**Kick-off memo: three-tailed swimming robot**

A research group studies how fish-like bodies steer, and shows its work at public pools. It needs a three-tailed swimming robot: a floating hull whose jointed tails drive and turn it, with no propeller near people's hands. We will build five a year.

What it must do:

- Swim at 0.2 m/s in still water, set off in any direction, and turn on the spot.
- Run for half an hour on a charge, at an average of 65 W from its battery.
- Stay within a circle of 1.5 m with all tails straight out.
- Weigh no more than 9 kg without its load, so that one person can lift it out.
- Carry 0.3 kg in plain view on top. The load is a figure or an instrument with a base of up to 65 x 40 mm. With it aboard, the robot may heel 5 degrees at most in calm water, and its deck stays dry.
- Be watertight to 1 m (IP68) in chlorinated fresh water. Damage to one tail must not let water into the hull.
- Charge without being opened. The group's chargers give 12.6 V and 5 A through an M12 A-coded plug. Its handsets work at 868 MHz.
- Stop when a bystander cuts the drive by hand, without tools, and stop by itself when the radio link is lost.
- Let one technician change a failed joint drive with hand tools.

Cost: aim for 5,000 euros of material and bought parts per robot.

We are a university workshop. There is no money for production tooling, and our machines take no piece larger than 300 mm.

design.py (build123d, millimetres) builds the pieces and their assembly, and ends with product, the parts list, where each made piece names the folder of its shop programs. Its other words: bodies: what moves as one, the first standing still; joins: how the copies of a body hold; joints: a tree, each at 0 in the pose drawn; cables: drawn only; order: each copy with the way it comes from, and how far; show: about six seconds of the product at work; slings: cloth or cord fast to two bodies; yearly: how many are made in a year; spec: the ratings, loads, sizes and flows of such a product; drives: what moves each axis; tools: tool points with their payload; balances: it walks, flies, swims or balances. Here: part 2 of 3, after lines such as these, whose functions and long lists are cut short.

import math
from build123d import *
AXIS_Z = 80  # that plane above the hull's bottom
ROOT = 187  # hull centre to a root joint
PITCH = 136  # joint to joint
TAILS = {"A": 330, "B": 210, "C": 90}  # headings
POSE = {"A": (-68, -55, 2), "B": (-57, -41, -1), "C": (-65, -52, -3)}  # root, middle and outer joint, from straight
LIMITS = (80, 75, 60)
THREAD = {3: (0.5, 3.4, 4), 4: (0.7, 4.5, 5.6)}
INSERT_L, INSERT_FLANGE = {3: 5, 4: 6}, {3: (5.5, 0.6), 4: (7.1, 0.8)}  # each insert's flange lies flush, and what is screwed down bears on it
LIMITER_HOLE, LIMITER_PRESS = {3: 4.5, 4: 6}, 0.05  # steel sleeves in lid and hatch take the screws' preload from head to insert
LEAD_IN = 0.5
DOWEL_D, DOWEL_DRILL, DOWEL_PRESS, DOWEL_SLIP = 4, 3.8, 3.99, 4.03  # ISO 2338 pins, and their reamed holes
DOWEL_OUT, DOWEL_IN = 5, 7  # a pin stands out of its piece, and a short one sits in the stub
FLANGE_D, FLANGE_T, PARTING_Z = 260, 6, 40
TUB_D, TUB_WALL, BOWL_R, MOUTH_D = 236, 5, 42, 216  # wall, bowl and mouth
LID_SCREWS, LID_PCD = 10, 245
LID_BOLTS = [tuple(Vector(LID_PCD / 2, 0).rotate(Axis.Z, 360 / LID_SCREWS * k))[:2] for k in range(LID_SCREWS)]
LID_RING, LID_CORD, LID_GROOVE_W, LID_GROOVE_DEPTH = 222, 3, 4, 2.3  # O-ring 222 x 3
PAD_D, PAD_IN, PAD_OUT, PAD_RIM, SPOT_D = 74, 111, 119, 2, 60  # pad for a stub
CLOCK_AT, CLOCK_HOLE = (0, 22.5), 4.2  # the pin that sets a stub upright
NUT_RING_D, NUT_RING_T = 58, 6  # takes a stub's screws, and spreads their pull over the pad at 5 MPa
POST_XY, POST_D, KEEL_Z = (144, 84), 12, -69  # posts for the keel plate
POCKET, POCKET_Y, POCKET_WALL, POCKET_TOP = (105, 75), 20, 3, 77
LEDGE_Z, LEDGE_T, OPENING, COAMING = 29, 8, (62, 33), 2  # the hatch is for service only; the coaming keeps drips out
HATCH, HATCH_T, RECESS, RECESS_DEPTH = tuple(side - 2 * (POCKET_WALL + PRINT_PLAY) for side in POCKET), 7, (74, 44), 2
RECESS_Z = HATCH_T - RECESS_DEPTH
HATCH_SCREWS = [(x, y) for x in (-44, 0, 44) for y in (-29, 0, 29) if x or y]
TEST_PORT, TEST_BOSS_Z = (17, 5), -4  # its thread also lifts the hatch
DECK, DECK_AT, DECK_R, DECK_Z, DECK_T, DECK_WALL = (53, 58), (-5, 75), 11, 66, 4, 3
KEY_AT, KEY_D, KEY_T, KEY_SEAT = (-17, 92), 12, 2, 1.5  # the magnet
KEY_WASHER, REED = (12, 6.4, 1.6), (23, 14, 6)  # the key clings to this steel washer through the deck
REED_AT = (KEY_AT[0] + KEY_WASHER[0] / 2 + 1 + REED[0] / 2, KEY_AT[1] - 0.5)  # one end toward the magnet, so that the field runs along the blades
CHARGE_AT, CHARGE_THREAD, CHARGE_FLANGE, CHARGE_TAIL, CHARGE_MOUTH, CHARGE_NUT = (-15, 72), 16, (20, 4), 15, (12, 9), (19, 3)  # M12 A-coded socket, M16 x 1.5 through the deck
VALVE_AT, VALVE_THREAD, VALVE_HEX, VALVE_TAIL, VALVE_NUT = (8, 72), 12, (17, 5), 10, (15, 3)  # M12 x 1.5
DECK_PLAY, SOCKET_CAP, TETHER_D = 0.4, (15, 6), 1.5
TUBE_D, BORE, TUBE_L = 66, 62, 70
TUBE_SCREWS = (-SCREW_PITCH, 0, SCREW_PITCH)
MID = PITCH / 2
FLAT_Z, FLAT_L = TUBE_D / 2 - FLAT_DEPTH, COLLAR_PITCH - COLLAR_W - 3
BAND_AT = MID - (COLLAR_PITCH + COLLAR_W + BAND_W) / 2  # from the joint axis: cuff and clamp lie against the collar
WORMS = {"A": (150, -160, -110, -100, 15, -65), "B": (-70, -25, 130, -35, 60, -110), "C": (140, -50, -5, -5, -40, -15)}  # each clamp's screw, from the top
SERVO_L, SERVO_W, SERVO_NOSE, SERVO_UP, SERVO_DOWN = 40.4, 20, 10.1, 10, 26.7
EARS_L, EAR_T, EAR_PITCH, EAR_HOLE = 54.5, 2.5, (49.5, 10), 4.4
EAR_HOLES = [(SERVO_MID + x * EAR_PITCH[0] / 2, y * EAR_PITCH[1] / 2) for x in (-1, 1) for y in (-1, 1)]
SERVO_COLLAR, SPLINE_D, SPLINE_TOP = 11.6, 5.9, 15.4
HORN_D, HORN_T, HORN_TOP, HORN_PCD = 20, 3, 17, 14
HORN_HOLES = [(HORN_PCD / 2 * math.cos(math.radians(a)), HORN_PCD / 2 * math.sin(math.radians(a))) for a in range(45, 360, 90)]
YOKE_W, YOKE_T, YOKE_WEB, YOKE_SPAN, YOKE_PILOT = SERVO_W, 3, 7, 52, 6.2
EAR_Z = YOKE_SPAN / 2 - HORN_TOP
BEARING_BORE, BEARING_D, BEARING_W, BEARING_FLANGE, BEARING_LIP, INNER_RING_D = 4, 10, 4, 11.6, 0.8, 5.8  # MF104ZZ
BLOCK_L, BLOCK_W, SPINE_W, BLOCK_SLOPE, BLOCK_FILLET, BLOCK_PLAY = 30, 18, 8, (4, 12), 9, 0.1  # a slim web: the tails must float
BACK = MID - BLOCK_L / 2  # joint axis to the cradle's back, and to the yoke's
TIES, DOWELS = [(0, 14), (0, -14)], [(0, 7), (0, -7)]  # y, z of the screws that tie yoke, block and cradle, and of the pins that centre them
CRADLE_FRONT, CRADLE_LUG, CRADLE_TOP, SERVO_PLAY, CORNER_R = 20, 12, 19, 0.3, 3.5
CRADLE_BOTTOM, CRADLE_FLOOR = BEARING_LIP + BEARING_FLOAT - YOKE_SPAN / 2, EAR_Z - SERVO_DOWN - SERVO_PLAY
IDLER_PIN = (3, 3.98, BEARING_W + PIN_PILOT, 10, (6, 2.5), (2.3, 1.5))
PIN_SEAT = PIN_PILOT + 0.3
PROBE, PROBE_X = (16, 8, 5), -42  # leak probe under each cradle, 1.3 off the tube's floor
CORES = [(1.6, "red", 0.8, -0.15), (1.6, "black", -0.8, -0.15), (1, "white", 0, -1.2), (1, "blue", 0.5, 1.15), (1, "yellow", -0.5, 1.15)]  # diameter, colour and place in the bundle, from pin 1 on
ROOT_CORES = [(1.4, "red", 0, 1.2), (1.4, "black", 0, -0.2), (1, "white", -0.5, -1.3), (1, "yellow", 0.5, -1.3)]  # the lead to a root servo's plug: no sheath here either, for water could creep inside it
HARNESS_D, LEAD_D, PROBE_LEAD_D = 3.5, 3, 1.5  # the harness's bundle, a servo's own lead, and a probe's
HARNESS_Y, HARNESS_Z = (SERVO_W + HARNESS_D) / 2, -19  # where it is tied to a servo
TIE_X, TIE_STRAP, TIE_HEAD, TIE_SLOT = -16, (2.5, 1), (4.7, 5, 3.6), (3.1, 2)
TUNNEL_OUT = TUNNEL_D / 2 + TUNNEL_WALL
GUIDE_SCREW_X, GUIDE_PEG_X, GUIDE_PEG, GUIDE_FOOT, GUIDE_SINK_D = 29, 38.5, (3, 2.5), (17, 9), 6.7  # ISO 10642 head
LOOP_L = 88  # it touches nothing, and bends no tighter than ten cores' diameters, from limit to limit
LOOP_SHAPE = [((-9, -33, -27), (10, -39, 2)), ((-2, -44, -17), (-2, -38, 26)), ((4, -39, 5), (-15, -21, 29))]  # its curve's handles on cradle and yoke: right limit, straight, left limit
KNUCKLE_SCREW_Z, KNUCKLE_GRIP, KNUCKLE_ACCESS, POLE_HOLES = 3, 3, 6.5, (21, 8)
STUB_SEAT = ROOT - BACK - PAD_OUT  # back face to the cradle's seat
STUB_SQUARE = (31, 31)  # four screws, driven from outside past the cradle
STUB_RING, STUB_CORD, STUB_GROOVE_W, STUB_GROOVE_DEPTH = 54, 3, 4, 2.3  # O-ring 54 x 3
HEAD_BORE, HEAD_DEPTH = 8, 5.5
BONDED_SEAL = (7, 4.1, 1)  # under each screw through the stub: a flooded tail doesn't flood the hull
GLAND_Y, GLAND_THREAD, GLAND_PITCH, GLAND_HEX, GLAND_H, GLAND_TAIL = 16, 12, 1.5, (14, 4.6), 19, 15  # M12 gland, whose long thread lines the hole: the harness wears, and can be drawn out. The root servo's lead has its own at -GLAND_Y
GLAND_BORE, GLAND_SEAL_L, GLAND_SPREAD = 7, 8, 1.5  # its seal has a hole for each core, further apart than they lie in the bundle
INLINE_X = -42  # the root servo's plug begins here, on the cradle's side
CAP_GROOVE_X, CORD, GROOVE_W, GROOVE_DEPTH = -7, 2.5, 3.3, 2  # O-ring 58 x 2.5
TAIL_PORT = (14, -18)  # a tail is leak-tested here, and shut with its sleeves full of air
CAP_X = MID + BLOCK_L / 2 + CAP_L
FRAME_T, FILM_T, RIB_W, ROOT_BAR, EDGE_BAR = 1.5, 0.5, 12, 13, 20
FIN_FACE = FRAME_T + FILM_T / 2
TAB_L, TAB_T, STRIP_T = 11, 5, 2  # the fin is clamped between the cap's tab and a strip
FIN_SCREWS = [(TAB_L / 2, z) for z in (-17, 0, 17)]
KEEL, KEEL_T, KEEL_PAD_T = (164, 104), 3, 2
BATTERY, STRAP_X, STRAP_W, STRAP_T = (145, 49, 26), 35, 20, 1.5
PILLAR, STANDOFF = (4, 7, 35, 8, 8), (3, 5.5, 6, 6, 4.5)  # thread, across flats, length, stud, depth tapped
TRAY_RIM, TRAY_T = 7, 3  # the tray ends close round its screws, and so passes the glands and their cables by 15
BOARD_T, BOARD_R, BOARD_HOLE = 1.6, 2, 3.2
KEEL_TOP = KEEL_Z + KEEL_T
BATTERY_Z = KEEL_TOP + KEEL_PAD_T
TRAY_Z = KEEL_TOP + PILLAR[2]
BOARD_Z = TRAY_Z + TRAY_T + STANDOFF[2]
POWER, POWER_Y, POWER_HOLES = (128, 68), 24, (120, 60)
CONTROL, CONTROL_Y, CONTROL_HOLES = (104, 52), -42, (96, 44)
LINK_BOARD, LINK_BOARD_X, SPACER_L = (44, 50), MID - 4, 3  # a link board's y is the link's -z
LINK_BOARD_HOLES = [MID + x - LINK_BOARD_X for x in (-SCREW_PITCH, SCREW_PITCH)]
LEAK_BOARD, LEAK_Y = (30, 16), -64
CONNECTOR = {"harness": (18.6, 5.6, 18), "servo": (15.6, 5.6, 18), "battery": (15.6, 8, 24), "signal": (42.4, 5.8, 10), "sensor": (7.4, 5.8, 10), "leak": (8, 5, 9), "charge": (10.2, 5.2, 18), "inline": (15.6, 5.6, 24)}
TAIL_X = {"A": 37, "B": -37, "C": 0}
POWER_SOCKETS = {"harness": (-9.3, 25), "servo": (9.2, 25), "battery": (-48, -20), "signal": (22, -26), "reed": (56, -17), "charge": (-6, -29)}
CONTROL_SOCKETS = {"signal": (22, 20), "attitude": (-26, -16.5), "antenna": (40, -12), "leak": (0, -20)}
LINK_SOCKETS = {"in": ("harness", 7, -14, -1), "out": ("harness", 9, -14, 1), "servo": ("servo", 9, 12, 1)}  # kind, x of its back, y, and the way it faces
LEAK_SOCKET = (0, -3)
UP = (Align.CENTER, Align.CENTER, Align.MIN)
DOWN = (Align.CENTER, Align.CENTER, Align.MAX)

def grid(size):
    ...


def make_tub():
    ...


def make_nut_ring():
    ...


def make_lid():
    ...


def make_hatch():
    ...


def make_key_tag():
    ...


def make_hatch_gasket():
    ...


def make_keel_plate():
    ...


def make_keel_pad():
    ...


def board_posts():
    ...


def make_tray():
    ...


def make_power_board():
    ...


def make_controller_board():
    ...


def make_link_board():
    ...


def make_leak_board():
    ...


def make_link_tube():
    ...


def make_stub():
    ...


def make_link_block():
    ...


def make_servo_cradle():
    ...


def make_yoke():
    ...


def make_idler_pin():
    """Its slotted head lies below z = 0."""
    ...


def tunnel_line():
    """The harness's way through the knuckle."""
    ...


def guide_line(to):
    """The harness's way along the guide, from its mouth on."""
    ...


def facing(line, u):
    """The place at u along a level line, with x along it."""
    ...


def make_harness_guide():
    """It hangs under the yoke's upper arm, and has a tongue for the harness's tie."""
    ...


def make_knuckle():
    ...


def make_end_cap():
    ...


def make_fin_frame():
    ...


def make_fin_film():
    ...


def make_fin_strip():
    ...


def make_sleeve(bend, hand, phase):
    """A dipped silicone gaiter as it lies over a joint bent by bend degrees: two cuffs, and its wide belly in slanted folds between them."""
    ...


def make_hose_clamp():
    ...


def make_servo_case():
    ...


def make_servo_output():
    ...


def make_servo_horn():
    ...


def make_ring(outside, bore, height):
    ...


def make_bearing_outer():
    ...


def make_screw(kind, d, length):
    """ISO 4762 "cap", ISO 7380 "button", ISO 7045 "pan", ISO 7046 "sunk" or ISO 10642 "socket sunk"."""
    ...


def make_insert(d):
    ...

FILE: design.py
def make_limiter(d, length):
    with BuildPart() as limiter:
        Cylinder((LIMITER_HOLE[d] + LIMITER_PRESS) / 2, length, align=UP)
        Hole(THREAD[d][1] / 2)
    return limiter.part


def make_standoff(d, flats, length, stud, depth):
    """Male-female hexagon standoff."""
    pitch = THREAD[d][0]
    with BuildPart() as standoff:
        Cylinder(0.59 * flats, length, align=UP)
        chamfer(standoff.edges().filter_by(GeomType.CIRCLE), 0.08 * flats)
        with BuildSketch():
            RegularPolygon(flats / 2, 6, major_radius=False, rotation=30)
        extrude(amount=length, mode=Mode.INTERSECT)
        with Locations((0, 0, length)):
            Cylinder(d / 2, depth, align=DOWN, mode=Mode.SUBTRACT)
        Cylinder(d / 2 - 0.65 * pitch, 1.5 * pitch, align=DOWN)  # undercut
        with Locations((0, 0, -1.5 * pitch)):
            Cylinder(d / 2, stud - 1.5 * pitch, align=DOWN)
        chamfer(standoff.edges().group_by(Axis.Z)[0], 0.6 * pitch)
    return standoff.part


def make_o_ring(bore, cord):
    with BuildPart() as ring:
        Torus((bore + cord) / 2, cord / 2)
    return ring.part


def make_dowel(length):
    with BuildPart() as dowel:
        Cylinder(DOWEL_D / 2, length, align=UP)
        chamfer(dowel.edges().filter_by(GeomType.CIRCLE), 0.4)
    return dowel.part


def make_nut(d, flats, high):
    with BuildPart() as nut:
        with BuildSketch():
            RegularPolygon(flats / 2, 6, major_radius=False)
            Circle(d / 2, mode=Mode.SUBTRACT)
        extrude(amount=high)
    return nut.part


def make_gland(cores):
    with BuildPart() as gland:
        for z in (0, GLAND_HEX[1] + 1):  # body and dome nut
            with BuildSketch(Plane.XY.offset(z)):
                RegularPolygon(GLAND_HEX[0] / 2, 6, major_radius=False)
            extrude(amount=GLAND_HEX[1])
        Cylinder(GLAND_HEX[0] / 2 - 0.5, GLAND_H, align=UP)
        fillet(gland.edges().group_by(Axis.Z)[-1], 3.5)
        Cylinder(GLAND_THREAD / 2, GLAND_TAIL, align=DOWN)
        with Locations((0, 0, GLAND_H - GLAND_SEAL_L)):
            Cylinder(GLAND_BORE / 2, GLAND_H + GLAND_TAIL, align=DOWN, mode=Mode.SUBTRACT)
        for d, _, y, z in cores:
            with Locations((z * GLAND_SPREAD, y * GLAND_SPREAD)):
                Hole(d / 2)
    return gland.part


def make_charge_socket():
    with BuildPart() as socket:
        Cylinder(CHARGE_FLANGE[0] / 2, CHARGE_FLANGE[1], align=UP)
        Cylinder(CHARGE_THREAD / 2, CHARGE_TAIL, align=DOWN)
        with Locations((0, 0, CHARGE_FLANGE[1] / 2)):  # groove for the cap's tether
            Torus(CHARGE_FLANGE[0] / 2, TETHER_D / 2 + 0.1, mode=Mode.SUBTRACT)
        with Locations((0, 0, CHARGE_FLANGE[1])):
            Cylinder(CHARGE_MOUTH[0] / 2, CHARGE_MOUTH[1], align=DOWN, mode=Mode.SUBTRACT)
        with Locations((0, 0, -CHARGE_TAIL)), PolarLocations(2.5, 4, 45):  # solder cups
            Cylinder(0.75, 4, align=DOWN)
    return socket.part


def make_socket_cap():
    with BuildPart() as cap:
        Cylinder(SOCKET_CAP[0] / 2, SOCKET_CAP[1], align=UP)
        chamfer(cap.edges().group_by(Axis.Z)[-1], LEAD_IN)
        with PolarLocations(SOCKET_CAP[0] / 2, 18):  # knurl
            Box(0.8, 0.8, SOCKET_CAP[1], align=UP, mode=Mode.SUBTRACT)
        Cylinder(CHARGE_MOUTH[0] / 2, CHARGE_MOUTH[1] - 2, align=DOWN)
    return cap.part


def make_relief_valve():
    with BuildPart() as valve:
        with BuildSketch():
            RegularPolygon(VALVE_HEX[0] / 2, 6, major_radius=False)
        extrude(amount=VALVE_HEX[1])
        Cylinder(7.5, 2 * VALVE_HEX[1], align=UP)
        fillet(valve.edges().group_by(Axis.Z)[-1], 1.5)
        Cylinder(VALVE_THREAD / 2, VALVE_TAIL, align=DOWN)
        Cylinder(4, VALVE_TAIL, align=DOWN, mode=Mode.SUBTRACT)  # up to the poppet
        with Locations((0, 0, VALVE_HEX[1] + 1)), PolarLocations(7.5, 6):  # outlets
            Box(3, 4.5, 2, align=UP, mode=Mode.SUBTRACT)
    return valve.part


def make_cable_tie(corners, head):
    """Drawn tight round corners (y, z), with its head standing on the point head."""
    with BuildPart() as tie:
        with BuildSketch(Plane.YZ) as loop:
            inside = Polygon(*corners, align=None)
            offset(amount=TIE_STRAP[1])
            add(inside, mode=Mode.SUBTRACT)
        extrude(amount=TIE_STRAP[0] / 2, both=True)
        with Locations(head):
            Box(*TIE_HEAD, align=UP)
            with Locations((0, 0, TIE_STRAP[1] / 2)):  # slot for its tail
                Box(*TIE_SLOT, TIE_HEAD[2], align=UP, mode=Mode.SUBTRACT)
    return tie.part


def make_servo_tie():
    """Round cradle, servo and harness."""
    side, top, out, r = SERVO_W / 2, EAR_Z + SERVO_UP, HARNESS_Y + HARNESS_D / 2, HARNESS_D / 2
    return make_cable_tie([(-side, CRADLE_BOTTOM), (side, CRADLE_BOTTOM), (out, HARNESS_Z - r / 2), (out, HARNESS_Z + r / 2), (side, top), (-side, top)], Pos(0, 0, top + TIE_STRAP[1] / 2))


def make_guide_tie():
    """Round the harness, which runs along x, and the guide's tongue."""
    r = HARNESS_D / 2
    return make_cable_tie([(-r, -TUNNEL_OUT), (r, -TUNNEL_OUT), (r, r / 2), (r / 2, r), (-r / 2, r), (-r, r / 2)], Pos(0, 0, -TUNNEL_OUT - TIE_STRAP[1] / 2) * Rot(180, 0, 0))


def make_brick(size, corner):
    """A battery, a reed switch, a probe or a module: a block with round edges, standing on z = 0."""
    with BuildPart() as brick:
        Box(*size, align=UP)
        fillet(brick.edges().filter_by(Axis.X), corner)
    return brick.part


def make_battery_strap():
    high = BATTERY[2] + KEEL_PAD_T + KEEL_T
    with BuildPart() as strap:
        with BuildSketch(Plane.YZ):
            with Locations((0, high / 2)):
                RectangleRounded(BATTERY[1] + 2 * STRAP_T, high + 2 * STRAP_T, STRAP_T + 1)
                RectangleRounded(BATTERY[1], high, 1, mode=Mode.SUBTRACT)
        extrude(amount=STRAP_W / 2, both=True)
    return strap.part


def make_connector(kind):
    """A board socket with its keyed, latched plug in it, standing on z = 0."""
    wide, thick, long = CONNECTOR[kind]
    with BuildPart() as pair:
        Box(wide, thick, long * 0.55, align=UP)
        Box(wide - 2, thick - 1.2, long, align=UP)
        with Locations((0, thick / 2 - 0.6, long * 0.55)):  # latch
            Box(3, 1.2, long * 0.35, align=UP)
    return pair.part


def make_aerial():
    """A close-wound coil, and its lead through the board."""
    with BuildPart() as aerial:
        Cylinder(0.5, 2 * BOARD_T, align=DOWN)
        with Locations((2.25, 0, 0)):
            Cylinder(2.8, 18, align=UP)
            Cylinder(1.7, 18, align=UP, mode=Mode.SUBTRACT)
    return aerial.part


def make_magnet_key():
    with BuildPart() as key:
        Cylinder(KEY_D / 2, KEY_T, align=UP)
    return key.part


def make_mascot():
    # The toy penguin that rides in the pocket
    with BuildPart() as toy:
        for z, wide, deep in ((0, 60, 52), (22, 76, 62), (48, 84, 65), (74, 70, 56), (96, 44, 42)):
            with BuildSketch(Plane.XY.offset(z)):
                Ellipse(wide / 2, deep / 2)
        loft()
        for z, r in ((92, 22), (136, 42)):  # head
            with BuildSketch(Plane.XY.offset(z)):
                with Locations((6, 0)):
                    RegularPolygon(r, 6)
        loft()
        with Locations((6, 0, 136)):  # hat
            Cone(35, 0.5, 19, align=UP)
        with BuildSketch(Plane.XZ.offset(14)):  # beak
            Polygon((-11, 112), (1, 86), (11, 112), align=None)
        extrude(amount=16)
        with Locations(Plane.XZ.offset(26)), Locations((-4, 121), (16, 121)):  # eyes
            Cylinder(2.5, 7, align=UP)
        for x, lean in ((-38, -18), (32, 14)):  # wings
            with BuildSketch(Plane.XZ):
                with Locations((x, 71)):
                    Ellipse(10, 29, rotation=lean)
            extrude(amount=7, both=True)
        with BuildSketch(Plane.XY.offset(POCKET_TOP - LEDGE_Z - HATCH_T + 0.5)):  # a foot over the pocket's rim
            with Locations((-18, -36)):
                SlotOverall(46, 19, rotation=-15)
        extrude(amount=8)
        fillet(toy.faces().filter_by(Plane.XY).sort_by_distance((-18, -40, 55))[0].edges().filter_by(lambda e: e.center().Y < -34), 3)
    return toy.part


# ================================================================ Places
HULL = Pos(0, 0, AXIS_Z)
JOINTS = [f"{tail}{k}" for tail in TAILS for k in (1, 2, 3)]
BEND = {f"{tail}{k + 1}": angle for tail in TAILS for k, angle in enumerate(POSE[tail])}
BEFORE, AFTER = {}, {}  # each joint's frame on the inner and on the outer link
for tail, heading in TAILS.items():
    frame = HULL * Rot(0, 0, heading) * Pos(ROOT, 0, 0)
    for k in (1, 2, 3):
        BEFORE[f"{tail}{k}"] = frame
        AFTER[f"{tail}{k}"] = frame * Rot(0, 0, BEND[f"{tail}{k}"])
        frame = AFTER[f"{tail}{k}"] * Pos(PITCH, 0, 0)
ROOTS, ENDS = JOINTS[0::3], JOINTS[2::3]
WIRED = [j for j in JOINTS if j not in ENDS]  # links that carry a servo and its board
STUB = {j: BEFORE[j] * Pos(PAD_OUT - ROOT, 0, 0) for j in ROOTS}
CAP = {j: AFTER[j] * Pos(CAP_X, 0, 0) for j in ENDS}
LINK_BOARD_AT = {j: AFTER[j] * Pos(LINK_BOARD_X, BLOCK_W / 2 + SPACER_L, 0) * Rot(-90, 0, 0) for j in WIRED}
INLINE_AT = {j: BEFORE[j] * Pos(INLINE_X, -(SERVO_W + CONNECTOR["inline"][1]) / 2, 0) * Rot(0, 90, 0) * Rot(0, 0, 180) for j in ROOTS}
HATCH_AT, DECK_TOP, DECK_UNDER = HULL * Pos(0, POCKET_Y, LEDGE_Z), HULL * Pos(0, 0, DECK_Z), HULL * Pos(0, 0, DECK_Z - DECK_T)
POWER_AT, CONTROL_AT = HULL * Pos(0, POWER_Y, BOARD_Z), HULL * Pos(0, CONTROL_Y, BOARD_Z)
LEAK_AT = HULL * Pos(0, LEAK_Y, TUB_WALL - AXIS_Z)
OUTWARD, INWARD, OVER = Rot(0, -90, 0), Rot(0, 90, 0), Rot(180, 0, 0)  # a screw that is driven along +x, along -x, and upward
LID_HOLES = [HULL * Pos(x, y, PARTING_Z) for x, y in LID_BOLTS]


def upright(board, spot):
    return board * Pos(*spot, BOARD_T)


def lying(j, socket):
    """A side-entry connector on a link board, its plug toward one end of the tube."""
    kind, x, y, faces = LINK_SOCKETS[socket]
    return LINK_BOARD_AT[j] * Pos(x, y, BOARD_T + CONNECTOR[kind][1] / 2) * Rot(0, 0, 90 * faces) * Rot(90, 0, 0)


def tail_socket(j, kind):
    x, y = POWER_SOCKETS[kind]
    return upright(POWER_AT, (x + TAIL_X[j[0]], y))


if __name__ == "__main__":
    tube, block, cradle, yoke, pin = make_link_tube(), make_link_block(), make_servo_cradle(), make_yoke(), make_idler_pin()
    stub, cap, fin_frame, fin_film, link_board = make_stub(), make_end_cap(), make_fin_frame(), make_fin_film(), make_link_board()
    case, output, horn, clamp, fin_strip = make_servo_case(), make_servo_output(), make_servo_horn(), make_hose_clamp(), make_fin_strip()
    knuckle, guide, nut_ring, gland, root_gland = make_knuckle(), make_harness_guide(), make_nut_ring(), make_gland(CORES), make_gland(ROOT_CORES)
    probe, servo_tie, guide_tie = make_brick(PROBE, 1), make_servo_tie(), make_guide_tie()
    lid_limiter, hatch_limiter, guide_screw = make_limiter(4, FLANGE_T), make_limiter(3, HATCH_T), make_screw("socket sunk", 3, 8)
    long_dowel, short_dowel, nut = make_dowel(BLOCK_L + 2 * DOWEL_OUT), make_dowel(DOWEL_IN + DOWEL_OUT), make_nut(3, 5.5, 2.4)
    outer_ring, inner_ring, spacer = make_bearing_outer(), make_ring(INNER_RING_D, BEARING_BORE, BEARING_W), make_ring(6, 3.2, SPACER_L)
    stub_ring, cap_ring, strap = make_o_ring(STUB_RING, STUB_CORD), make_o_ring(BORE - 2 * GROOVE_DEPTH, CORD), make_battery_strap()
    insert_3, insert_4, pillar, standoff = make_insert(3), make_insert(4), make_standoff(*PILLAR), make_standoff(*STANDOFF)
    lid_screw, tray_screw, hatch_screw, link_board_screw = make_screw("pan", 4, 12), make_screw("pan", 4, 10), make_screw("pan", 3, 12), make_screw("pan", 3, 10)
    board_screw, knuckle_screw, tube_screw = make_screw("pan", 3, 5), make_screw("pan", 3, 8), make_screw("sunk", 3, 8)
    tie_screw, stub_screw, root_screw, fin_screw = make_screw("cap", 4, 45), make_screw("cap", 4, 30), make_screw("cap", 4, 20), make_screw("button", 3, 10)
    spline_screw, horn_screw, ear_screw, bonded_seal = make_screw("button", 3, 5), make_screw("button", 3, 6), make_screw("cap", 4, 10), make_ring(*BONDED_SEAL)
    plugs = {kind: make_connector(kind) for kind in CONNECTOR}
    sleeve = {j: BEFORE[j] * make_sleeve(BEND[j], (-1) ** k, 0.7 * k) for k, j in enumerate(JOINTS)}
    assembly = Compound(children=[
        HULL * make_tub(),  # Tub-1
        HULL * make_lid(),  # Lid-1
        HULL * Pos(0, 0, PARTING_Z - LID_GROOVE_DEPTH / 2) * make_o_ring(LID_RING, LID_CORD),  # Lid O-ring-1
        *[at * insert_4 for at in LID_HOLES],  # Insert M4
        *[HULL * Pos(x, y, KEEL_Z) * insert_4 for x, y in grid(POST_XY)],  # Insert M4
        *[at * lid_limiter for at in LID_HOLES],  # Lid limiter
        *[at * Pos(0, 0, FLANGE_T) * lid_screw for at in LID_HOLES],  # Lid screw
        HATCH_AT * make_hatch(),  # Hatch-1
        HATCH_AT * make_hatch_gasket(),  # Hatch gasket-1
        *[HATCH_AT * Pos(x, y) * insert_3 for x, y in HATCH_SCREWS],  # Insert M3
        HATCH_AT * Pos(*TEST_PORT, TEST_BOSS_Z) * OVER * insert_3,  # Insert M3
        *[HATCH_AT * Pos(x, y) * hatch_limiter for x, y in HATCH_SCREWS],  # Hatch limiter
        HATCH_AT * Pos(*TEST_PORT, RECESS_Z) * tube_screw,  # Test plug-1
        *[HATCH_AT * Pos(x, y, HATCH_T) * hatch_screw for x, y in HATCH_SCREWS],  # Hatch screw
        DECK_UNDER * Pos(*REED_AT, -REED[2]) * make_brick(REED, 0.5),  # Reed switch-1
        DECK_UNDER * Pos(*KEY_AT, -KEY_WASHER[2]) * make_ring(*KEY_WASHER),  # Key washer-1
        DECK_TOP * Pos(*KEY_AT, -KEY_SEAT) * make_magnet_key(),  # Magnet key-1
        DECK_TOP * Pos(*KEY_AT, -KEY_SEAT) * make_key_tag(),  # Key tag-1
        DECK_TOP * Pos(*CHARGE_AT) * make_charge_socket(),  # Charge socket-1
        DECK_TOP * Pos(*CHARGE_AT, CHARGE_FLANGE[1]) * make_socket_cap(),  # Socket cap-1
        DECK_UNDER * Pos(*CHARGE_AT, -CHARGE_NUT[1]) * make_nut(CHARGE_THREAD, *CHARGE_NUT),  # Socket nut-1
        DECK_TOP * Pos(*VALVE_AT) * make_relief_valve(),  # Relief valve-1
        DECK_UNDER * Pos(*VALVE_AT, -VALVE_NUT[1]) * make_nut(VALVE_THREAD, *VALVE_NUT),  # Valve nut-1
        HATCH_AT * Pos(-6, 0, HATCH_T) * make_mascot(),  # Mascot-1
        HULL * Pos(0, 0, KEEL_Z) * make_keel_plate(),  # Keel plate-1
        HULL * Pos(0, 0, KEEL_TOP) * make_keel_pad(),  # Keel pad-1
        HULL * Pos(0, 0, BATTERY_Z) * make_brick(BATTERY, 2),  # Battery-1
        *[HULL * Pos(x, 0, KEEL_Z) * strap for x in (-STRAP_X, STRAP_X)],  # Battery strap
        *[HULL * Pos(x, y, KEEL_TOP) * pillar for x, y in grid(POST_XY)],  # Tray pillar
        HULL * Pos(0, 0, TRAY_Z) * make_tray(),  # Tray-1
        *[HULL * Pos(x, y, TRAY_Z + TRAY_T) * tray_screw for x, y in grid(POST_XY)],  # Tray screw
        *[HULL * Pos(x, y, TRAY_Z + TRAY_T) * standoff for x, y in board_posts()],  # Board standoff
        *[HULL * Pos(x, y, TRAY_Z - 2.4) * nut for x, y in board_posts()],  # Standoff nut
        *[HULL * Pos(x, y, BOARD_Z + BOARD_T) * board_screw for x, y in board_posts()],  # Board screw
        POWER_AT * make_power_board(),  # Power board-1
        CONTROL_AT * make_controller_board(),  # Controller board-1
        LEAK_AT * make_leak_board(),  # Leak board-1

        upright(CONTROL_AT, CONTROL_SOCKETS["attitude"]) * make_brick((15.4, 15.4, 4), 0.3),  # Attitude module-1
        upright(CONTROL_AT, CONTROL_SOCKETS["antenna"]) * make_aerial(),  # Aerial-1
        upright(POWER_AT, POWER_SOCKETS["battery"]) * plugs["battery"],  # Battery connector-1
        upright(POWER_AT, POWER_SOCKETS["charge"]) * plugs["charge"],  # Charge connector-1
        *[upright(board, spot["signal"]) * plugs["signal"] for board, spot in ((POWER_AT, POWER_SOCKETS), (CONTROL_AT, CONTROL_SOCKETS))],  # Signal connector
        *[upright(*at) * plugs["sensor"] for at in ((POWER_AT, POWER_SOCKETS["reed"]), (CONTROL_AT, CONTROL_SOCKETS["leak"]))],  # Sensor connector
        upright(LEAK_AT, LEAK_SOCKET) * plugs["leak"],  # Leak connector-1
        *[tail_socket(j, "harness") * plugs["harness"] for j in ROOTS],  # Tail connector
        *[tail_socket(j, "servo") * plugs["servo"] for j in ROOTS],  # Root servo connector
        *[STUB[j] * stub for j in ROOTS],  # Stub
        *[STUB[j] * Pos(STUB_GROOVE_DEPTH / 2, 0, 0) * INWARD * stub_ring for j in ROOTS],  # Stub O-ring
        *[STUB[j] * Pos(PAD_IN - PAD_OUT - NUT_RING_T, 0, 0) * Plane.YZ.location * nut_ring for j in ROOTS],  # Nut ring
        *[STUB[j] * Pos(STUB_SEAT, y, z) * INWARD * bonded_seal for j in ROOTS for y, z in grid(STUB_SQUARE)],  # Stub seal
        *[STUB[j] * Pos(STUB_SEAT + BONDED_SEAL[2], y, z) * INWARD * stub_screw for j in ROOTS for y, z in grid(STUB_SQUARE)],  # Stub screw
        *[STUB[j] * Pos(-DOWEL_OUT, *CLOCK_AT) * INWARD * short_dowel for j in ROOTS],  # Clocking pin
        *[STUB[j] * Pos(STUB_SEAT - DOWEL_IN, y, z) * INWARD * short_dowel for j in ROOTS for y, z in DOWELS],  # Root dowel
        *[STUB[j] * Pos(HEAD_DEPTH, y, z) * OUTWARD * bonded_seal for j in ROOTS for y, z in TIES],  # Root seal
        *[STUB[j] * Pos(HEAD_DEPTH - BONDED_SEAL[2], y, z) * OUTWARD * root_screw for j in ROOTS for y, z in TIES],  # Root screw
        *[STUB[j] * Pos(0, GLAND_Y, 0) * OUTWARD * gland for j in ROOTS],  # Cable gland
        *[STUB[j] * Pos(0, -GLAND_Y, 0) * OUTWARD * root_gland for j in ROOTS],  # Root gland
        *[INLINE_AT[j] * plugs["inline"] for j in ROOTS],  # Root servo plug
        *[BEFORE[j] * cradle for j in JOINTS],  # Servo cradle
        *[BEFORE[j] * Pos(0, 0, EAR_Z) * case for j in JOINTS],  # Servo case
        *[BEFORE[j] * Pos(x, y, EAR_Z + EAR_T) * ear_screw for j in JOINTS for x, y in EAR_HOLES],  # Ear screw
        *[BEFORE[j] * Pos(PROBE_X, 0, CRADLE_BOTTOM - PROBE[2]) * probe for j in JOINTS],  # Leak probe
        *[BEFORE[j] * Pos(TIE_X, 0, 0) * servo_tie for j in WIRED],  # Servo tie
        *[BEFORE[j] * knuckle for j in JOINTS],  # Knuckle
        *[BEFORE[j] * Pos(CRADLE_FRONT + KNUCKLE_GRIP, 0, KNUCKLE_SCREW_Z) * INWARD * knuckle_screw for j in JOINTS],  # Knuckle screw
        *[BEFORE[j] * Pos(0, 0, CRADLE_BOTTOM - BEARING_W) * inner_ring for j in JOINTS],  # Idler inner ring
        *[BEFORE[j] * Pos(0, 0, CRADLE_BOTTOM - BEARING_W) * pin for j in JOINTS],  # Idler pin
        *[AFTER[j] * Pos(0, 0, CRADLE_BOTTOM) * outer_ring for j in JOINTS],  # Idler outer ring
        *[AFTER[j] * Pos(0, 0, EAR_Z) * output for j in JOINTS],  # Servo output
        *[AFTER[j] * Pos(0, 0, EAR_Z) * horn for j in JOINTS],  # Servo horn
        *[AFTER[j] * Pos(0, 0, YOKE_SPAN / 2) * spline_screw for j in JOINTS],  # Spline screw
        *[AFTER[j] * Pos(x, y, YOKE_SPAN / 2 + YOKE_T) * horn_screw for j in JOINTS for x, y in HORN_HOLES],  # Horn screw
        *[AFTER[j] * yoke for j in JOINTS],  # Yoke
        *[AFTER[j] * guide for j in WIRED],  # Harness guide
        *[AFTER[j] * Pos(GUIDE_SCREW_X, 0, YOKE_SPAN / 2) * insert_3 for j in WIRED],  # Insert M3
        *[AFTER[j] * Pos(GUIDE_SCREW_X, 0, YOKE_SPAN / 2 + YOKE_T) * guide_screw for j in WIRED],  # Guide screw
        *[AFTER[j] * facing(guide_line("tie"), 1) * guide_tie for j in WIRED],  # Guide tie
        *[AFTER[j] * Pos(MID, 0, 0) * block for j in JOINTS],  # Link block
        *[AFTER[j] * Pos(BACK - DOWEL_OUT, y, z) * INWARD * long_dowel for j in JOINTS for y, z in DOWELS],  # Link dowel
        *[AFTER[j] * Pos(BACK - YOKE_WEB, y, z) * OUTWARD * tie_screw for j in JOINTS for y, z in TIES],  # Tie screw
        *[AFTER[j] * Pos(MID, 0, 0) * tube for j in JOINTS],  # Link tube
        *[AFTER[j] * Rot(side, 0, 0) * Pos(MID + x, 0, FLAT_Z) * tube_screw for j in JOINTS for side in (0, 180) for x in TUBE_SCREWS],  # Tube screw
        *[LINK_BOARD_AT[j] * link_board for j in WIRED],  # Link board
        *[LINK_BOARD_AT[j] * Pos(x, 0, -SPACER_L) * spacer for j in WIRED for x in LINK_BOARD_HOLES],  # Board spacer
        *[LINK_BOARD_AT[j] * Pos(x, 0, BOARD_T) * link_board_screw for j in WIRED for x in LINK_BOARD_HOLES],  # Link board screw
        *[lying(j, "in") * plugs["harness"] for j in WIRED],  # Harness connector
        *[lying(j, "out") * plugs["harness"] for j in ROOTS],  # Harness connector
        *[lying(j, "servo") * plugs["servo"] for j in WIRED],  # Servo connector
        *[CAP[j] * cap for j in ENDS],  # End cap
        *[CAP[j] * Pos(CAP_GROOVE_X + GROOVE_W / 2, 0, 0) * INWARD * cap_ring for j in ENDS],  # Cap O-ring
        *[CAP[j] * Pos(0, *TAIL_PORT) * INWARD * tube_screw for j in ENDS],  # Tail plug
        *[CAP[j] * Pos(0, y, 0) * Rot(90, 0, 0) * fin_frame for j in ENDS for y in (-FILM_T / 2, FIN_FACE)],  # Fin frame
        *[CAP[j] * Pos(0, FILM_T / 2, 0) * Rot(90, 0, 0) * fin_film for j in ENDS],  # Fin film
        *[CAP[j] * Pos(0, FIN_FACE, 0) * Rot(-90, 0, 0) * fin_strip for j in ENDS],  # Fin strip
        *[CAP[j] * Pos(x, FIN_FACE + STRIP_T, z) * Rot(-90, 0, 0) * fin_screw for j in ENDS for x, z in FIN_SCREWS],  # Fin screw
        *[at * Pos(x, 0, 0) * Rot(WORMS[j[0]][2 * int(j[1]) - 2 + k], 0, 0) * clamp for j in JOINTS for k, (at, x) in enumerate(((BEFORE[j], -BAND_AT), (AFTER[j], BAND_AT)))],  # Hose clamp
        sleeve["A1"],  # Sleeve A1-1
        sleeve["A2"],  # Sleeve A2-1
        sleeve["A3"],  # Sleeve A3-1
        sleeve["B1"],  # Sleeve B1-1
        sleeve["B2"],  # Sleeve B2-1
        sleeve["B3"],  # Sleeve B3-1
        sleeve["C1"],  # Sleeve C1-1
        sleeve["C2"],  # Sleeve C2-1
        sleeve["C3"],  # Sleeve C3-1
    ])


# ================================================================ Product
def copies(piece, index, each=1, skip=0):
    """The names of a piece's copies at the index-th place where it stands."""
    return [f"{piece}-{skip + index * each + k + 1}" for k in range(each)]


def way(frame, *vector):
    return [round(v, 6) for v in (frame * Pos(*vector)).position - frame.position]


def spot(frame, *point):
    return [round(v, 3) for v in (frame * Pos(*point)).position]


def thread(male, d, start, end, pitch=None):
    return {"male": male, "d": d, "pitch": pitch or THREAD[d][0], "from": list(start), "to": list(end)}


def screw_thread(d, shank, shoulder, length, head, neck):
    return [thread(True, d, (0, 0, length), (0, 0, shoulder + neck[1]))]


def made(folder, material, finish, **more):
    return {"folder": folder, "material": material, "finish": finish, **more}


def bought(name, material, finish, grams, **more):
    return {"bought": name, "material": material, "finish": finish, "grams": grams, **more}


def stainless(name):
    return {"bought": name, "material": "stainless steel 316", "finish": "stainless steel"}


def brass_standoff(d, flats, length, stud, depth, grams):
    threads = [thread(True, d, (0, 0, -1.5 * THREAD[d][0]), (0, 0, -stud)), thread(False, d, (0, 0, length), (0, 0, length - depth))]
    return bought(f"male-female hexagon standoff M{d} x {length} + {stud}, {flats} across flats, brass", "brass", "brass", grams, threads=threads)


def flanged_insert(d, grams):
    return bought(f"knurled heat-set insert M{d} x {INSERT_L[d]}, flange {INSERT_FLANGE[d][0]}, brass", "brass", "brass", grams, threads=[thread(False, d, (0, 0, 0), (0, 0, -INSERT_L[d]))])


def limiter(d, length, grams):
    return bought(f"knurled compression limiter for M{d}, {length} long, for a hole of {LIMITER_HOLE[d]}, stainless", "stainless steel 316", "stainless steel", grams)


def nitrile(name):
    return {"bought": name, "material": "rubber NBR", "finish": "black rubber"}


ALUMINIUM = "aluminium 6061-T6"
SERVO = "hobby servo standard size 12 V 48 W, brushless, waterproof IP67, steel gears 300:1, magnetic encoder, overload cut-out, 4.5 N m, with 25T disc horn"
IDLER = "flanged ball bearing SMF104ZZ 4 x 10 x 4, stainless"
BONDED = bought("bonded seal M4, 4.1 x 7 x 1, stainless ring with nitrile lip", "stainless steel", "stainless steel", 0.2)
SEALING_SCREW = bought("self-sealing countersunk screw M3x8, cross recess, O-ring under the head, A4", "stainless steel 316", "stainless steel", 0.5, threads=[thread(True, 3, (0, 0, -1.5), (0, 0, -8))])
pieces = {
    "Tub": made("tub", "PA12", "#efdcae paint"),
    "Lid": made("lid", "PA12", "#f6e2b3 paint"),
    "Hatch": made("hatch", "PA12", "#d9971e paint"),
    "Key tag": made("key_tag", "PA12", "#d01818 paint"),
    "Knuckle": made("knuckle", "PA12", "white plastic"),
    "Harness guide": made("harness_guide", "PA12", "white plastic"),
    "Nut ring": made("nut_ring", ALUMINIUM, "aluminium", threads=[thread(False, 4, (x, y, 0), (x, y, NUT_RING_T)) for x, y in grid(STUB_SQUARE)]),
    "Hatch gasket": made("hatch_gasket", "rubber EPDM", "black rubber"),
    "Keel plate": made("keel_plate", "stainless steel 304", "stainless steel"),
    "Keel pad": made("keel_pad", "rubber EPDM", "black rubber"),
    "Tray": made("tray", "ABS", "white plastic"),
    "Power board": made("power_board", "FR4", "green"),
    "Controller board": made("controller_board", "FR4", "green"),
    "Link board": made("link_board", "FR4", "green"),
    "Leak board": made("leak_board", "FR4", "green"),
    "Stub": made("stub", ALUMINIUM, "polished aluminium"),
    "Link tube": made("link_tube", ALUMINIUM, "polished aluminium"),
    "End cap": made("end_cap", ALUMINIUM, "polished aluminium"),
    "Link block": made("link_block", ALUMINIUM, "aluminium"),
    "Servo cradle": made("servo_cradle", ALUMINIUM, "aluminium", threads=[thread(False, 3, (0, 0, CRADLE_BOTTOM + PIN_SEAT), (0, 0, CRADLE_FLOOR))]),
    "Yoke": made("yoke", ALUMINIUM, "aluminium"),
    "Idler pin": made("idler_pin", "stainless steel 303", "stainless steel", threads=screw_thread(*IDLER_PIN)),
    "Fin frame": made("fin_frame", "aluminium 5052-H32", "#15151a paint"),
    "Fin strip": made("fin_strip", "aluminium 5052-H32", "aluminium"),
    "Fin film": made("fin_film", "PET", "clear"),
    "Servo case": bought(SERVO, "aluminium", "#202022 paint", 77),
    "Servo output": bought(SERVO, "steel", "steel", 1.7, threads=[thread(False, 3, (0, 0, SPLINE_TOP), (0, 0, SPLINE_TOP - 6))]),
    "Servo horn": bought(SERVO, "aluminium", "#b02020 paint", 3, threads=[thread(False, 3, (x, y, HORN_TOP), (x, y, HORN_TOP - HORN_T)) for x, y in HORN_HOLES]),
    "Idler outer ring": bought(IDLER, "stainless steel", "stainless steel", 1),
    "Idler inner ring": bought(IDLER, "stainless steel", "stainless steel", 0.4),
    "Hose clamp": bought("worm-drive hose clamp 60-80, band 10 mm, stainless W4", "stainless steel 304", "stainless steel", 20),
    # The nine sleeves are one article, each drawn with the folds of its joint's bend
    **{f"Sleeve {j}": bought(f"dipped silicone gaiter, cuffs 64, belly 90, wall 1, 145 long, translucent, for joint {j}", "silicone", "#e2cdc2 rubber", 42) for j in JOINTS},
    "Lid O-ring": nitrile("ORING 222x3"),
    "Stub O-ring": nitrile("ORING 54x3"),
    "Cap O-ring": nitrile("ORING 58x2.5"),
    "Root seal": BONDED,
    "Stub seal": BONDED,
    "Cable gland": bought("nickel-plated cable gland M12 x 1.5, thread 15 long, with O-ring and five-hole seal for 2 x 1.6 and 3 x 1, IP68", "brass", "nickel", 19, threads=[thread(True, GLAND_THREAD, (0, 0, 0), (0, 0, -GLAND_TAIL), GLAND_PITCH)]),
    "Root gland": bought("nickel-plated cable gland M12 x 1.5, thread 15 long, with O-ring and four-hole seal for 2 x 1.4 and 2 x 1, IP68", "brass", "nickel", 19, threads=[thread(True, GLAND_THREAD, (0, 0, 0), (0, 0, -GLAND_TAIL), GLAND_PITCH)]),
    "Servo tie": bought("cable tie 2.5 x 200, nylon, 80 N", "nylon", "white plastic", 0.5, flexible=True),
    "Guide tie": bought("cable tie 2.5 x 100, nylon, 80 N", "nylon", "white plastic", 0.2, flexible=True),
    "Link dowel": stainless("ISO2338 4x40"),
    "Root dowel": stainless("ISO2338 4x12"),
    "Clocking pin": stainless("ISO2338 4x12"),
    "Insert M4": flanged_insert(4, 0.8),
    "Insert M3": flanged_insert(3, 0.3),
    "Lid limiter": limiter(4, FLANGE_T, 0.6),
    "Hatch limiter": limiter(3, HATCH_T, 0.4),
    "Lid screw": stainless("ISO7045 M4x12"),
    "Stub screw": stainless("ISO4762 M4x30"),
    "Tray screw": stainless("ISO7045 M4x10"),
    "Hatch screw": stainless("ISO7045 M3x12"),
    "Knuckle screw": stainless("ISO7045 M3x8"),
    "Guide screw": stainless("ISO10642 M3x8"),
    "Link board screw": stainless("ISO7045 M3x10"),
    "Board screw": stainless("ISO7045 M3x5"),
    "Tie screw": stainless("ISO4762 M4x45"),
    "Root screw": stainless("ISO4762 M4x20"),
    "Fin screw": stainless("ISO7380 M3x10"),
    "Ear screw": stainless("ISO4762 M4x10"),
    "Horn screw": stainless("ISO7380 M3x6"),
    "Spline screw": stainless("ISO7380 M3x5"),
    "Test plug": SEALING_SCREW,
    "Tail plug": SEALING_SCREW,
    "Standoff nut": stainless("ISO4032 M3"),
    "Tube screw": SEALING_SCREW,
    "Tray pillar": brass_standoff(*PILLAR, grams=12.6),
    "Board standoff": brass_standoff(*STANDOFF, grams=1.4),
    "Board spacer": bought("round spacer M3 x 3, bore 3.2, outside 6, nylon", "nylon", "white plastic", 0.1),
    "Battery": bought("lithium polymer battery pack 3S 11.1 V 5 Ah, with 40 A protection and balancing board and thermistor, XT60 lead", "lithium polymer", "#2a4f9e plastic", 400),
    "Battery strap": bought("hook-and-loop battery strap 20 x 250", "nylon webbing", "black fabric", 4, flexible=True),
    "Reed switch": bought("reed switch, flat pack, normally open, 100 V 0.5 A", "plastic", "black plastic", 3),
    "Magnet key": {"bought": "MAGNET 12x2"},
    "Key washer": {"bought": "ISO7089 M6"},
    "Leak probe": bought("sponge-tip leak probe with lead", "plastic", "yellow plastic", 0.6),
    "Charge socket": bought("M12 A-coded panel socket with O-ring, four pins of 4 A, IP68", "brass", "nickel", 21,
                            threads=[thread(True, CHARGE_THREAD, (0, 0, 0), (0, 0, -CHARGE_TAIL), 1.5), thread(False, CHARGE_MOUTH[0], (0, 0, CHARGE_FLANGE[1]), (0, 0, CHARGE_FLANGE[1] - CHARGE_MOUTH[1]), 1)]),
    "Socket cap": bought("captive sealing cap M12 x 1 with O-ring and tether, IP68", "nylon", "black plastic", 2, threads=[thread(True, CHARGE_MOUTH[0], (0, 0, 0), (0, 0, 2 - CHARGE_MOUTH[1]), 1)]),
    "Socket nut": bought("locknut M16 x 1.5, brass", "brass", "nickel", 2.8, threads=[thread(False, CHARGE_THREAD, (0, 0, 0), (0, 0, CHARGE_NUT[1]), 1.5)]),
    "Relief valve": bought("pressure relief valve M12 x 1.5, bulkhead, with O-ring, opens at 0.2 bar, IP68", "aluminium", "black aluminium", 7, threads=[thread(True, VALVE_THREAD, (0, 0, 0), (0, 0, -VALVE_TAIL), 1.5)]),
    "Valve nut": bought("locknut M12 x 1.5, brass", "brass", "nickel", 2, threads=[thread(False, VALVE_THREAD, (0, 0, 0), (0, 0, VALVE_NUT[1]), 1.5)]),
    "Charge connector": bought("XT30 board connector with plug, 15 A", "nylon", "yellow plastic", 1.6),
    "Attitude module": bought("nine-axis attitude sensor module, serial, 3.3 V 25 mA", "FR4", "black plastic", 1.5),
    "Aerial": bought("helical aerial 868 MHz, for soldering in", "copper", "copper", 1.5),
    "Battery connector": bought("XT60 board connector with plug, 60 A", "nylon", "yellow plastic", 7),
    "Signal connector": bought("JST XH 16-way connector, header with plug, 3 A", "nylon", "white plastic", 2),
    "Sensor connector": bought("JST XH 2-way connector, header with plug, 3 A", "nylon", "white plastic", 0.4),
    "Leak connector": bought("JST PH 2-way connector, surface-mount header with plug, 2 A", "nylon", "white plastic", 0.4),
    "Tail connector": bought("Micro-Fit 5-way connector, upright header with plug, 8.5 A", "nylon", "black plastic", 2),
    "Root servo connector": bought("Micro-Fit 4-way connector, upright header with plug, 8.5 A", "nylon", "black plastic", 1.3),
    "Root servo plug": bought("Micro-Fit 4-way connector, wire to wire, 8.5 A", "nylon", "black plastic", 1.6),
    "Harness connector": bought("Micro-Fit 5-way connector, side-entry header with plug, 8.5 A", "nylon", "black plastic", 2),
    "Servo connector": bought("Micro-Fit 4-way connector, side-entry header with plug, 8.5 A", "nylon", "black plastic", 1.3),
    "Mascot": bought("toy penguin figure", "plastic", "#1b191c plastic", 80, prop=True),
}

LINK = {j: f"link {j}" for j in JOINTS}
INNER = {j: "hull" if j in ROOTS else LINK[JOINTS[i - 1]] for i, j in enumerate(JOINTS)}
NAME = {j: f"tail {j[0]} {('root', 'middle', 'outer')[int(j[1]) - 1]}" for j in JOINTS}
bodies = {"hull": ["Tub-1"], **{body: [] for body in LINK.values()}}
joins = [["Reed switch-1", "Lid-1", "glue"], ["Key washer-1", "Lid-1", "glue"], ["Magnet key-1", "Key tag-1", "glue"],
         ["Key tag-1", "Lid-1", "rests"],  # its magnet also clings to the washer through the deck, with about 0.8 N, 25 times its weight
         ["Mascot-1", "Hatch-1", "rests"], ["Leak board-1", "Tub-1", "glue"], ["Keel pad-1", "Keel plate-1", "glue"],
         *[[f"Battery strap-{k}", other, "tie"] for k in (1, 2) for other in ("Battery-1", "Keel plate-1")],
         # The knurled inserts are melted in
         *[[f"Insert M4-{k + 1}", "Tub-1", "press"] for k in range(LID_SCREWS + 4)],
         *[[f"Insert M3-{k + 1}", "Lid-1", "press"] for k in range(len(HATCH_SCREWS))], ["Insert M3-9", "Hatch-1", "press"],
         *[[sleeve, "Lid-1", "press"] for sleeve in copies("Lid limiter", 0, LID_SCREWS)], *[[sleeve, "Hatch-1", "press"] for sleeve in copies("Hatch limiter", 0, len(HATCH_SCREWS))]]
ON_POWER = ["Battery connector-1", "Charge connector-1", "Signal connector-1", "Sensor connector-1", *copies("Tail connector", 0, 3), *copies("Root servo connector", 0, 3)]
ON_CONTROL = ["Signal connector-2", "Sensor connector-2", "Attitude module-1", "Aerial-1"]
joins += [[c, "Power board-1", "solder"] for c in ON_POWER] + [[c, "Controller board-1", "solder"] for c in ON_CONTROL] + [["Leak connector-1", "Leak board-1", "solder"]]


def on_link_board(j):
    w = WIRED.index(j)
    return copies("Harness connector", w) + copies("Servo connector", w) + (copies("Harness connector", ROOTS.index(j), skip=len(WIRED)) if j in ROOTS else [])


def guide_insert(j):
    return copies("Insert M3", WIRED.index(j), skip=len(HATCH_SCREWS) + 1)[0]


for i, j in enumerate(JOINTS):
    n, (near, far) = i + 1, copies("Hose clamp", i, 2)
    bodies[INNER[j]] += [f"{piece}-{n}" for piece in ("Servo cradle", "Servo case", "Idler inner ring", "Idler pin", "Knuckle", "Knuckle screw", "Leak probe")]
    bodies[INNER[j]] += [near, f"Sleeve {j}-1", *copies("Ear screw", i, 4)]
    bodies[LINK[j]] += [f"{piece}-{n}" for piece in ("Link tube", "Link block", "Yoke", "Servo output", "Servo horn", "Spline screw", "Idler outer ring")]
    bodies[LINK[j]] += [far, *copies("Horn screw", i, 4), *copies("Tie screw", i, 2), *copies("Link dowel", i, 2), *copies("Tube screw", i, 6)]
    seat = f"Stub-{i // 3 + 1}" if j in ROOTS else f"Link tube-{i}"
    joins += [[f"Leak probe-{n}", f"Servo cradle-{n}", "glue"], *[[dowel, f"Link block-{n}", "press"] for dowel in copies("Link dowel", i, 2)]]
    for band, under in ((near, seat), (far, f"Link tube-{n}")):  # each band squeezes its cuff onto the metal
        joins += [[band, f"Sleeve {j}-1", "clamp"], [f"Sleeve {j}-1", under, "clamp"]]
for w, j in enumerate(WIRED):
    bodies[INNER[j]] += [f"Servo tie-{w + 1}"]
    bodies[LINK[j]] += [f"Link board-{w + 1}", *copies("Board spacer", w, 2), *copies("Link board screw", w, 2), *on_link_board(j)]
    bodies[LINK[j]] += [f"{piece}-{w + 1}" for piece in ("Harness guide", "Guide screw", "Guide tie")] + [guide_insert(j)]
    joins += [[c, f"Link board-{w + 1}", "solder"] for c in on_link_board(j)]
    joins += [[f"Servo tie-{w + 1}", f"Servo cradle-{JOINTS.index(j) + 1}", "tie"], [f"Guide tie-{w + 1}", f"Harness guide-{w + 1}", "tie"], [guide_insert(j), f"Harness guide-{w + 1}", "press"]]
for t, j in enumerate(ENDS):
    bodies[LINK[j]] += [f"{piece}-{t + 1}" for piece in ("End cap", "Cap O-ring", "Tail plug", "Fin film", "Fin strip")] + copies("Fin frame", t, 2) + copies("Fin screw", t, len(FIN_SCREWS))
    joins += [[frame, f"Fin film-{t + 1}", "glue"] for frame in copies("Fin frame", t, 2)] + [[pin, f"Stub-{t + 1}", "press"] for pin in copies("Root dowel", t, 2) + copies("Clocking pin", t)]
    joins += [[f"Root servo plug-{t + 1}", f"Servo cradle-{3 * t + 1}", "glue"], [f"Nut ring-{t + 1}", "Tub-1", "glue"]]


# ---- Order of assembly. Every thread in metal in the tails and stubs gets medium threadlocker; they stand as plain threads
def put(names, frame=HULL, side=(0, 0, 1), travel=30):
    return {"put": [names] if isinstance(names, str) else names, "from": way(frame, *side), "travel": travel}


def group(name, first, *steps):
    return {"group": name, "steps": [{"put": [first]}, *steps]}


def fit_servo(i):
    """The servo floats on its ear screws. They are tightened while a spare yoke, on horn and idler pin, holds the two on one axis."""
    at = BEFORE[JOINTS[i]]
    return [put([f"Servo {part}-{i + 1}" for part in ("case", "output", "horn")], at, (0, 1, 0), 30), put(copies("Ear screw", i, 4), at, travel=25),
            put(f"Leak probe-{i + 1}", at, (0, 0, -1), 10)]


def fit_tube(i, side):
    """From the tail's tip (side 1) or over the yoke (side -1). Its clamp comes with it, slack, and is tightened once the sleeve is under it."""
    at, screws = AFTER[JOINTS[i]], copies("Tube screw", i, 6)
    return [group(f"tube {i + 1}", f"Link tube-{i + 1}", put(f"Hose clamp-{2 * i + 2}", at, (-1, 0, 0), 20)), put(f"@tube {i + 1}", at, (side, 0, 0), 130),
            put(screws[:3], at, travel=12), put(screws[3:], at, (0, 0, -1), 12)]


def fit_guide(j):
    n = WIRED.index(j) + 1
    return [group(f"guide {n}", f"Harness guide-{n}", put(guide_insert(j), travel=10)), put(f"@guide {n}", side=(0, 0, -1), travel=10), put(f"Guide screw-{n}", travel=12)]


def fit_yoke(i):
    at, n = AFTER[JOINTS[i]], i + 1
    bearing = {"put": [f"Idler outer ring-{n}", f"Idler inner ring-{n}"], "path": [way(at, 0, 0, 8), way(at, -25, 0, 0)]}
    return [group(f"block {n}", f"Link block-{n}", put(copies("Link dowel", i, 2), at, (-1, 0, 0), 40)), put(f"@block {n}", at, (-1, 0, 0), 10),
            group(f"yoke {n}", f"Yoke-{n}", bearing, *(fit_guide(JOINTS[i]) if JOINTS[i] in WIRED else [])), put(f"@yoke {n}", at, (-1, 0, 0), 10), put(copies("Tie screw", i, 2), at, (-1, 0, 0), 110)]


def fit_fin(t):
    at, frames, side = CAP[ENDS[t]], copies("Fin frame", t, 2), (0, 1, 0)
    return [group(f"fin {t + 1}", frames[0], put(f"Fin film-{t + 1}", at, side, 5), put(frames[1], at, side, 5)), put(f"@fin {t + 1}", at, side, 40),
            put(f"Fin strip-{t + 1}", at, side, 40), put(copies("Fin screw", t, len(FIN_SCREWS)), at, side, 40)]


def link_group(i):
    j = JOINTS[i]
    at, t = AFTER[j], i // 3
    if j in ENDS:
        return group(LINK[j], f"End cap-{t + 1}", put(f"Cap O-ring-{t + 1}", at, (-1, 0, 0), 25), *fit_yoke(i), *fit_tube(i, -1))
    w = WIRED.index(j)
    board = group(f"board {j}", f"Link board-{w + 1}", put(on_link_board(j), at, (0, 1, 0), 10))
    return group(LINK[j], f"Servo cradle-{i + 2}", *fit_servo(i + 1), *fit_yoke(i), put(copies("Board spacer", w, 2), at, (0, 1, 0), 10), board,
                 put(f"@board {j}", at, (0, 1, 0), 15), put(copies("Link board screw", w, 2), at, (0, 1, 0), 20))


def fit_link(i):
    """A link goes onto its joint bare. The harness is threaded through knuckle and guide, gets its plug, and is tied at the marks that give its loop's length; the tube slides over it afterwards."""
    j, n = JOINTS[i], i + 1
    servo_tie, guide_tie = ([{"put": [f"{piece}-{WIRED.index(j) + 1}"], "in_place": "tied"}] if j in WIRED else [] for piece in ("Servo tie", "Guide tie"))
    return [put(f"Hose clamp-{2 * i + 1}", BEFORE[j], (1, 0, 0), 75), *servo_tie, put(f"Knuckle-{n}", BEFORE[j], (1, 0, 0), 50), put(f"Knuckle screw-{n}", BEFORE[j], (1, 0, 0), 25),
            link_group(i), put(f"@{LINK[j]}", AFTER[j], (1, 0, 0), 60), put(f"Idler pin-{n}", side=(0, 0, -1), travel=22), put(f"Spline screw-{n}", travel=18), put(copies("Horn screw", i, 4), travel=15),
            *guide_tie, *(fit_tube(i, 1) if j in WIRED else []), {"put": [f"Sleeve {j}-1"], "in_place": "threaded"}]  # stretched and drawn on from the tail's tip


order = [{"put": ["Tub-1"]}, put(copies("Insert M4", 0, LID_SCREWS), travel=10), put(copies("Insert M4", 0, 4, LID_SCREWS), travel=120)]
for t, root in enumerate(ROOTS):
    at, n, inward, outward = STUB[root], t + 1, (-1, 0, 0), (1, 0, 0)
    order += [put(f"Nut ring-{n}", at, inward, 20),
              group(f"stub {n}", f"Stub-{n}", put(copies("Root dowel", t, 2), at, outward, 30), put(f"Clocking pin-{n}", at, inward, 10), put([f"Cable gland-{n}", f"Root gland-{n}"], at, inward, 20)),
              group(f"root {n}", f"Servo cradle-{3 * t + 1}", *fit_servo(3 * t), put(f"Root servo plug-{n}", at, (0, -1, 0), 10), put(f"@stub {n}", at, inward, 30), put(copies("Root seal", t, 2), at, inward, 10),
                    put(copies("Root screw", t, 2), at, inward, 30), put(f"Stub O-ring-{n}", at, inward, 20)),
              put(f"@root {n}", at, outward, 30), put(copies("Stub seal", t, 4), at, outward, 25), put(copies("Stub screw", t, 4), at, outward, 50)]
    order += [step for i in range(3 * t, 3 * t + 3) for step in fit_link(i)] + [put(f"Tail plug-{n}", CAP[ENDS[t]], outward, 20), *fit_fin(t)]
order += [
    group("leak sensor", "Leak board-1", put("Leak connector-1")), put("@leak sensor", travel=130),
    group("keel", "Keel plate-1", put("Keel pad-1"), put("Battery-1"), {"put": copies("Battery strap", 0, 2), "in_place": "tied"}), put("@keel", travel=120),
    put(copies("Tray pillar", 0, 4), travel=120),  # the tails' cables lie folded up over the tub's rim until the boards are in
    group("tray", "Tray-1", put(copies("Board standoff", 0, 8), travel=12), put(copies("Standoff nut", 0, 8), side=(0, 0, -1), travel=8)), put("@tray", travel=90),
    put(copies("Tray screw", 0, 4), travel=90),
    group("power", "Power board-1", put(ON_POWER)), put("@power", travel=80),
    group("controller", "Controller board-1", put(ON_CONTROL)), put("@controller", travel=80),
    put(copies("Board screw", 0, 8), travel=80), put("Lid O-ring-1", travel=10),
    group("lid", "Lid-1", put(copies("Insert M3", 0, 8), travel=60), put(copies("Lid limiter", 0, LID_SCREWS), travel=10), put(["Charge socket-1", "Relief valve-1"], travel=25),
          put("Socket nut-1", side=(0, 0, -1), travel=45), put("Valve nut-1", side=(0, 0, -1), travel=45), put(["Reed switch-1", "Key washer-1"], side=(0, 0, -1), travel=45), put("Socket cap-1", travel=15)),
    put("@lid"),  # its two leads are plugged in while it is held a hand's width above the open tub
    put(copies("Lid screw", 0, LID_SCREWS), travel=20),  # crosswise, to 1 N m
    put("Hatch gasket-1", travel=60),
    group("hatch", "Hatch-1", put("Insert M3-9", side=(0, 0, -1), travel=10), put(copies("Hatch limiter", 0, 8), travel=10)), put("@hatch", travel=60),
    put(copies("Hatch screw", 0, 8), travel=60), put("Test plug-1", travel=60),  # crosswise, to 0.5 N m
    group("key", "Key tag-1", put("Magnet key-1", side=(0, 0, -1), travel=5)), put("Mascot-1", travel=60), put("@key", travel=20),  # loaded first, and switched on last
]

# ---- Wiring
# VBAT: the 3S pack, 11.1 V, 40 A at most -> two 2.5 mm2 leads and an XT60 -> 40 A fuse on the power board.
#   Charging, 12.6 V and 5 A: the capped socket on the lid's deck, two pins a pole -> two 0.75 mm2 leads and an XT30 -> ideal diode -> 7 A fuse. Without a charger the pins stand at 0 V.
#   The hull stays shut; its valve lets off gas above 0.2 bar.
# VSERVO: 11.1 V, 36 A with all nine stalled, behind a P-channel switch. It conducts only while the magnet key closes the reed switch (the stop) and the controller holds RUN high.
# Six branches, two a tail, each through its own shunt and current monitor. Each servo has its own driver, encoder and overload cut-out, takes 0.4 to 1.4 A swimming and 4 A at stall, and has no brake.
#   Root servo, 4 A: 5 A fuse -> its own lead, loose ETFE cores 2 x 0.5 + 2 x 0.14 mm2 -> a plug on its cradle.
#   Middle and outer servo, 8 A: 8 A fuse -> the harness, loose ETFE cores 2 x 0.75 + 3 x 0.14 mm2, from link board to link board. PINS gives every lead's wiring.
# +5V: 1 A from a converter on the power board, behind a 1 A fuse and the reed switch. +3V3: 0.3 A from a regulator on the controller board, for radio and attitude module.
# Signals: nine pulse lines, RUN, battery voltage, the monitors' bus and the leak line pass through the 16-way lead. Each cradle's leak probe joins its servo's plug, on LEAK and GND;
#   the hull's leak board has its own lead.
# The controller drops RUN, and radios why, on a stall, a leak, a battery under 9.6 V, the operator's stop or loss of radio.
#   A stall is 2 s over 2 A on a root servo's branch, or over 3 A on a harness. Swimming takes 1.4 and 2.8 A at most; one stalled servo alone takes 3.3 A even at 9.6 V.
def via(body, frame, point, direction):
    return [body, spot(frame, *point), way(frame, *Vector(direction).normalized())]


def toward(heading, rise=0):
    return math.cos(math.radians(heading)), math.sin(math.radians(heading)), rise


def cable(d, finish, *through):
    return {"d": d, "finish": finish, "through": list(through)}


X, BACKWARD, RISE, FALL = (1, 0, 0), (-1, 0, 0), (0, 0, 1), (0, 0, -1)
# Ways from the power board to the stubs: heading and radius of the first arch, then places passed, each with its heading
WAYS = {("A", "harness"): (295, 16, [((72, -12, 8), 312)]), ("A", "servo"): (300, 20, [((70, 4, 18), 275), ((66, -40, 9), 288)]),
        ("B", "harness"): (275, 16, [((-42, -10, 13), 262), ((-56, -46, 5), 225)]), ("B", "servo"): (262, 20, [((-44, -8, 17.5), 225), ((-76, -26, 6), 208)]),
        ("C", "harness"): (98, 14, []), ("C", "servo"): (85, 14, [])}


def to_stub(j, kind):
    """A cable's way from above the power board to a stub, and its way through its gland."""
    heading, arch, places = WAYS[j[0], kind]
    top, out = tail_socket(j, kind) * Pos(0, 0, CONNECTOR[kind][2]), Vector(toward(heading))
    return ([via("hull", top, out * arch + (0, 0, arch), out), *[via("hull", HULL, at, toward(on)) for at, on in places]],
            [via("hull", STUB[j], (x, GLAND_Y if kind == "harness" else -GLAND_Y, 0), X) for x in (-GLAND_H, STUB_SEAT)])


def along(body, frame, line, *places):
    return [via(body, frame, line @ u, line % u) for u in places]


def free_loop(j):
    """The harness between the knuckle's tunnel and the yoke's guide, in the cradle's frame."""
    u, tunnel, guide = BEND[j] / LIMITS[0], tunnel_line(), guide_line("free").rotate(Axis.Z, BEND[j])
    near, far = (Vector(b) + (Vector(c) - a) * u / 2 + (Vector(a) + c - Vector(b) * 2) * u**2 / 2 for a, b, c in zip(*LOOP_SHAPE))
    return Edge.make_bezier(tunnel @ 1, tunnel @ 1 + tunnel % 1 * LOOP_L / 5, near, far.rotate(Axis.Z, BEND[j]), guide @ 0 - guide % 0 * LOOP_L / 5, guide @ 0)


def across(j):
    """The harness over a joint: under its tie on the servo, through the knuckle's tunnel, up the cradle's closed side in its free loop, and through the yoke's guide to its second tie."""
    body, at, loop = INNER[j], BEFORE[j], free_loop(j)
    return [via(body, at, (TIE_X, HARNESS_Y, HARNESS_Z), X), *along(body, at, tunnel_line(), 0, 0.28, 0.56, 1),
            *along(body, at, loop, 1 / 6, 2 / 6, 3 / 6), *along(LINK[j], at, loop, 4 / 6, 5 / 6), *along(LINK[j], AFTER[j], guide_line("free"), 0, 0.5, 1)]

def bundled(through, spread=1, cores=CORES):
    """The cores side by side at each point of a way that starts level. Their lay is drawn straight"""
    rows, up, last = [], Vector(RISE), Vector(through[0][2])
    for body, point, direction in through:
        ahead = Vector(direction)
        up, last = up - (last + ahead) * up.dot(ahead) / (1 + last.dot(ahead)), ahead
        rows.append([via(body, Pos(point), (up.cross(ahead) * y + up * z) * spread, ahead) for _, _, y, z in cores])
    return rows
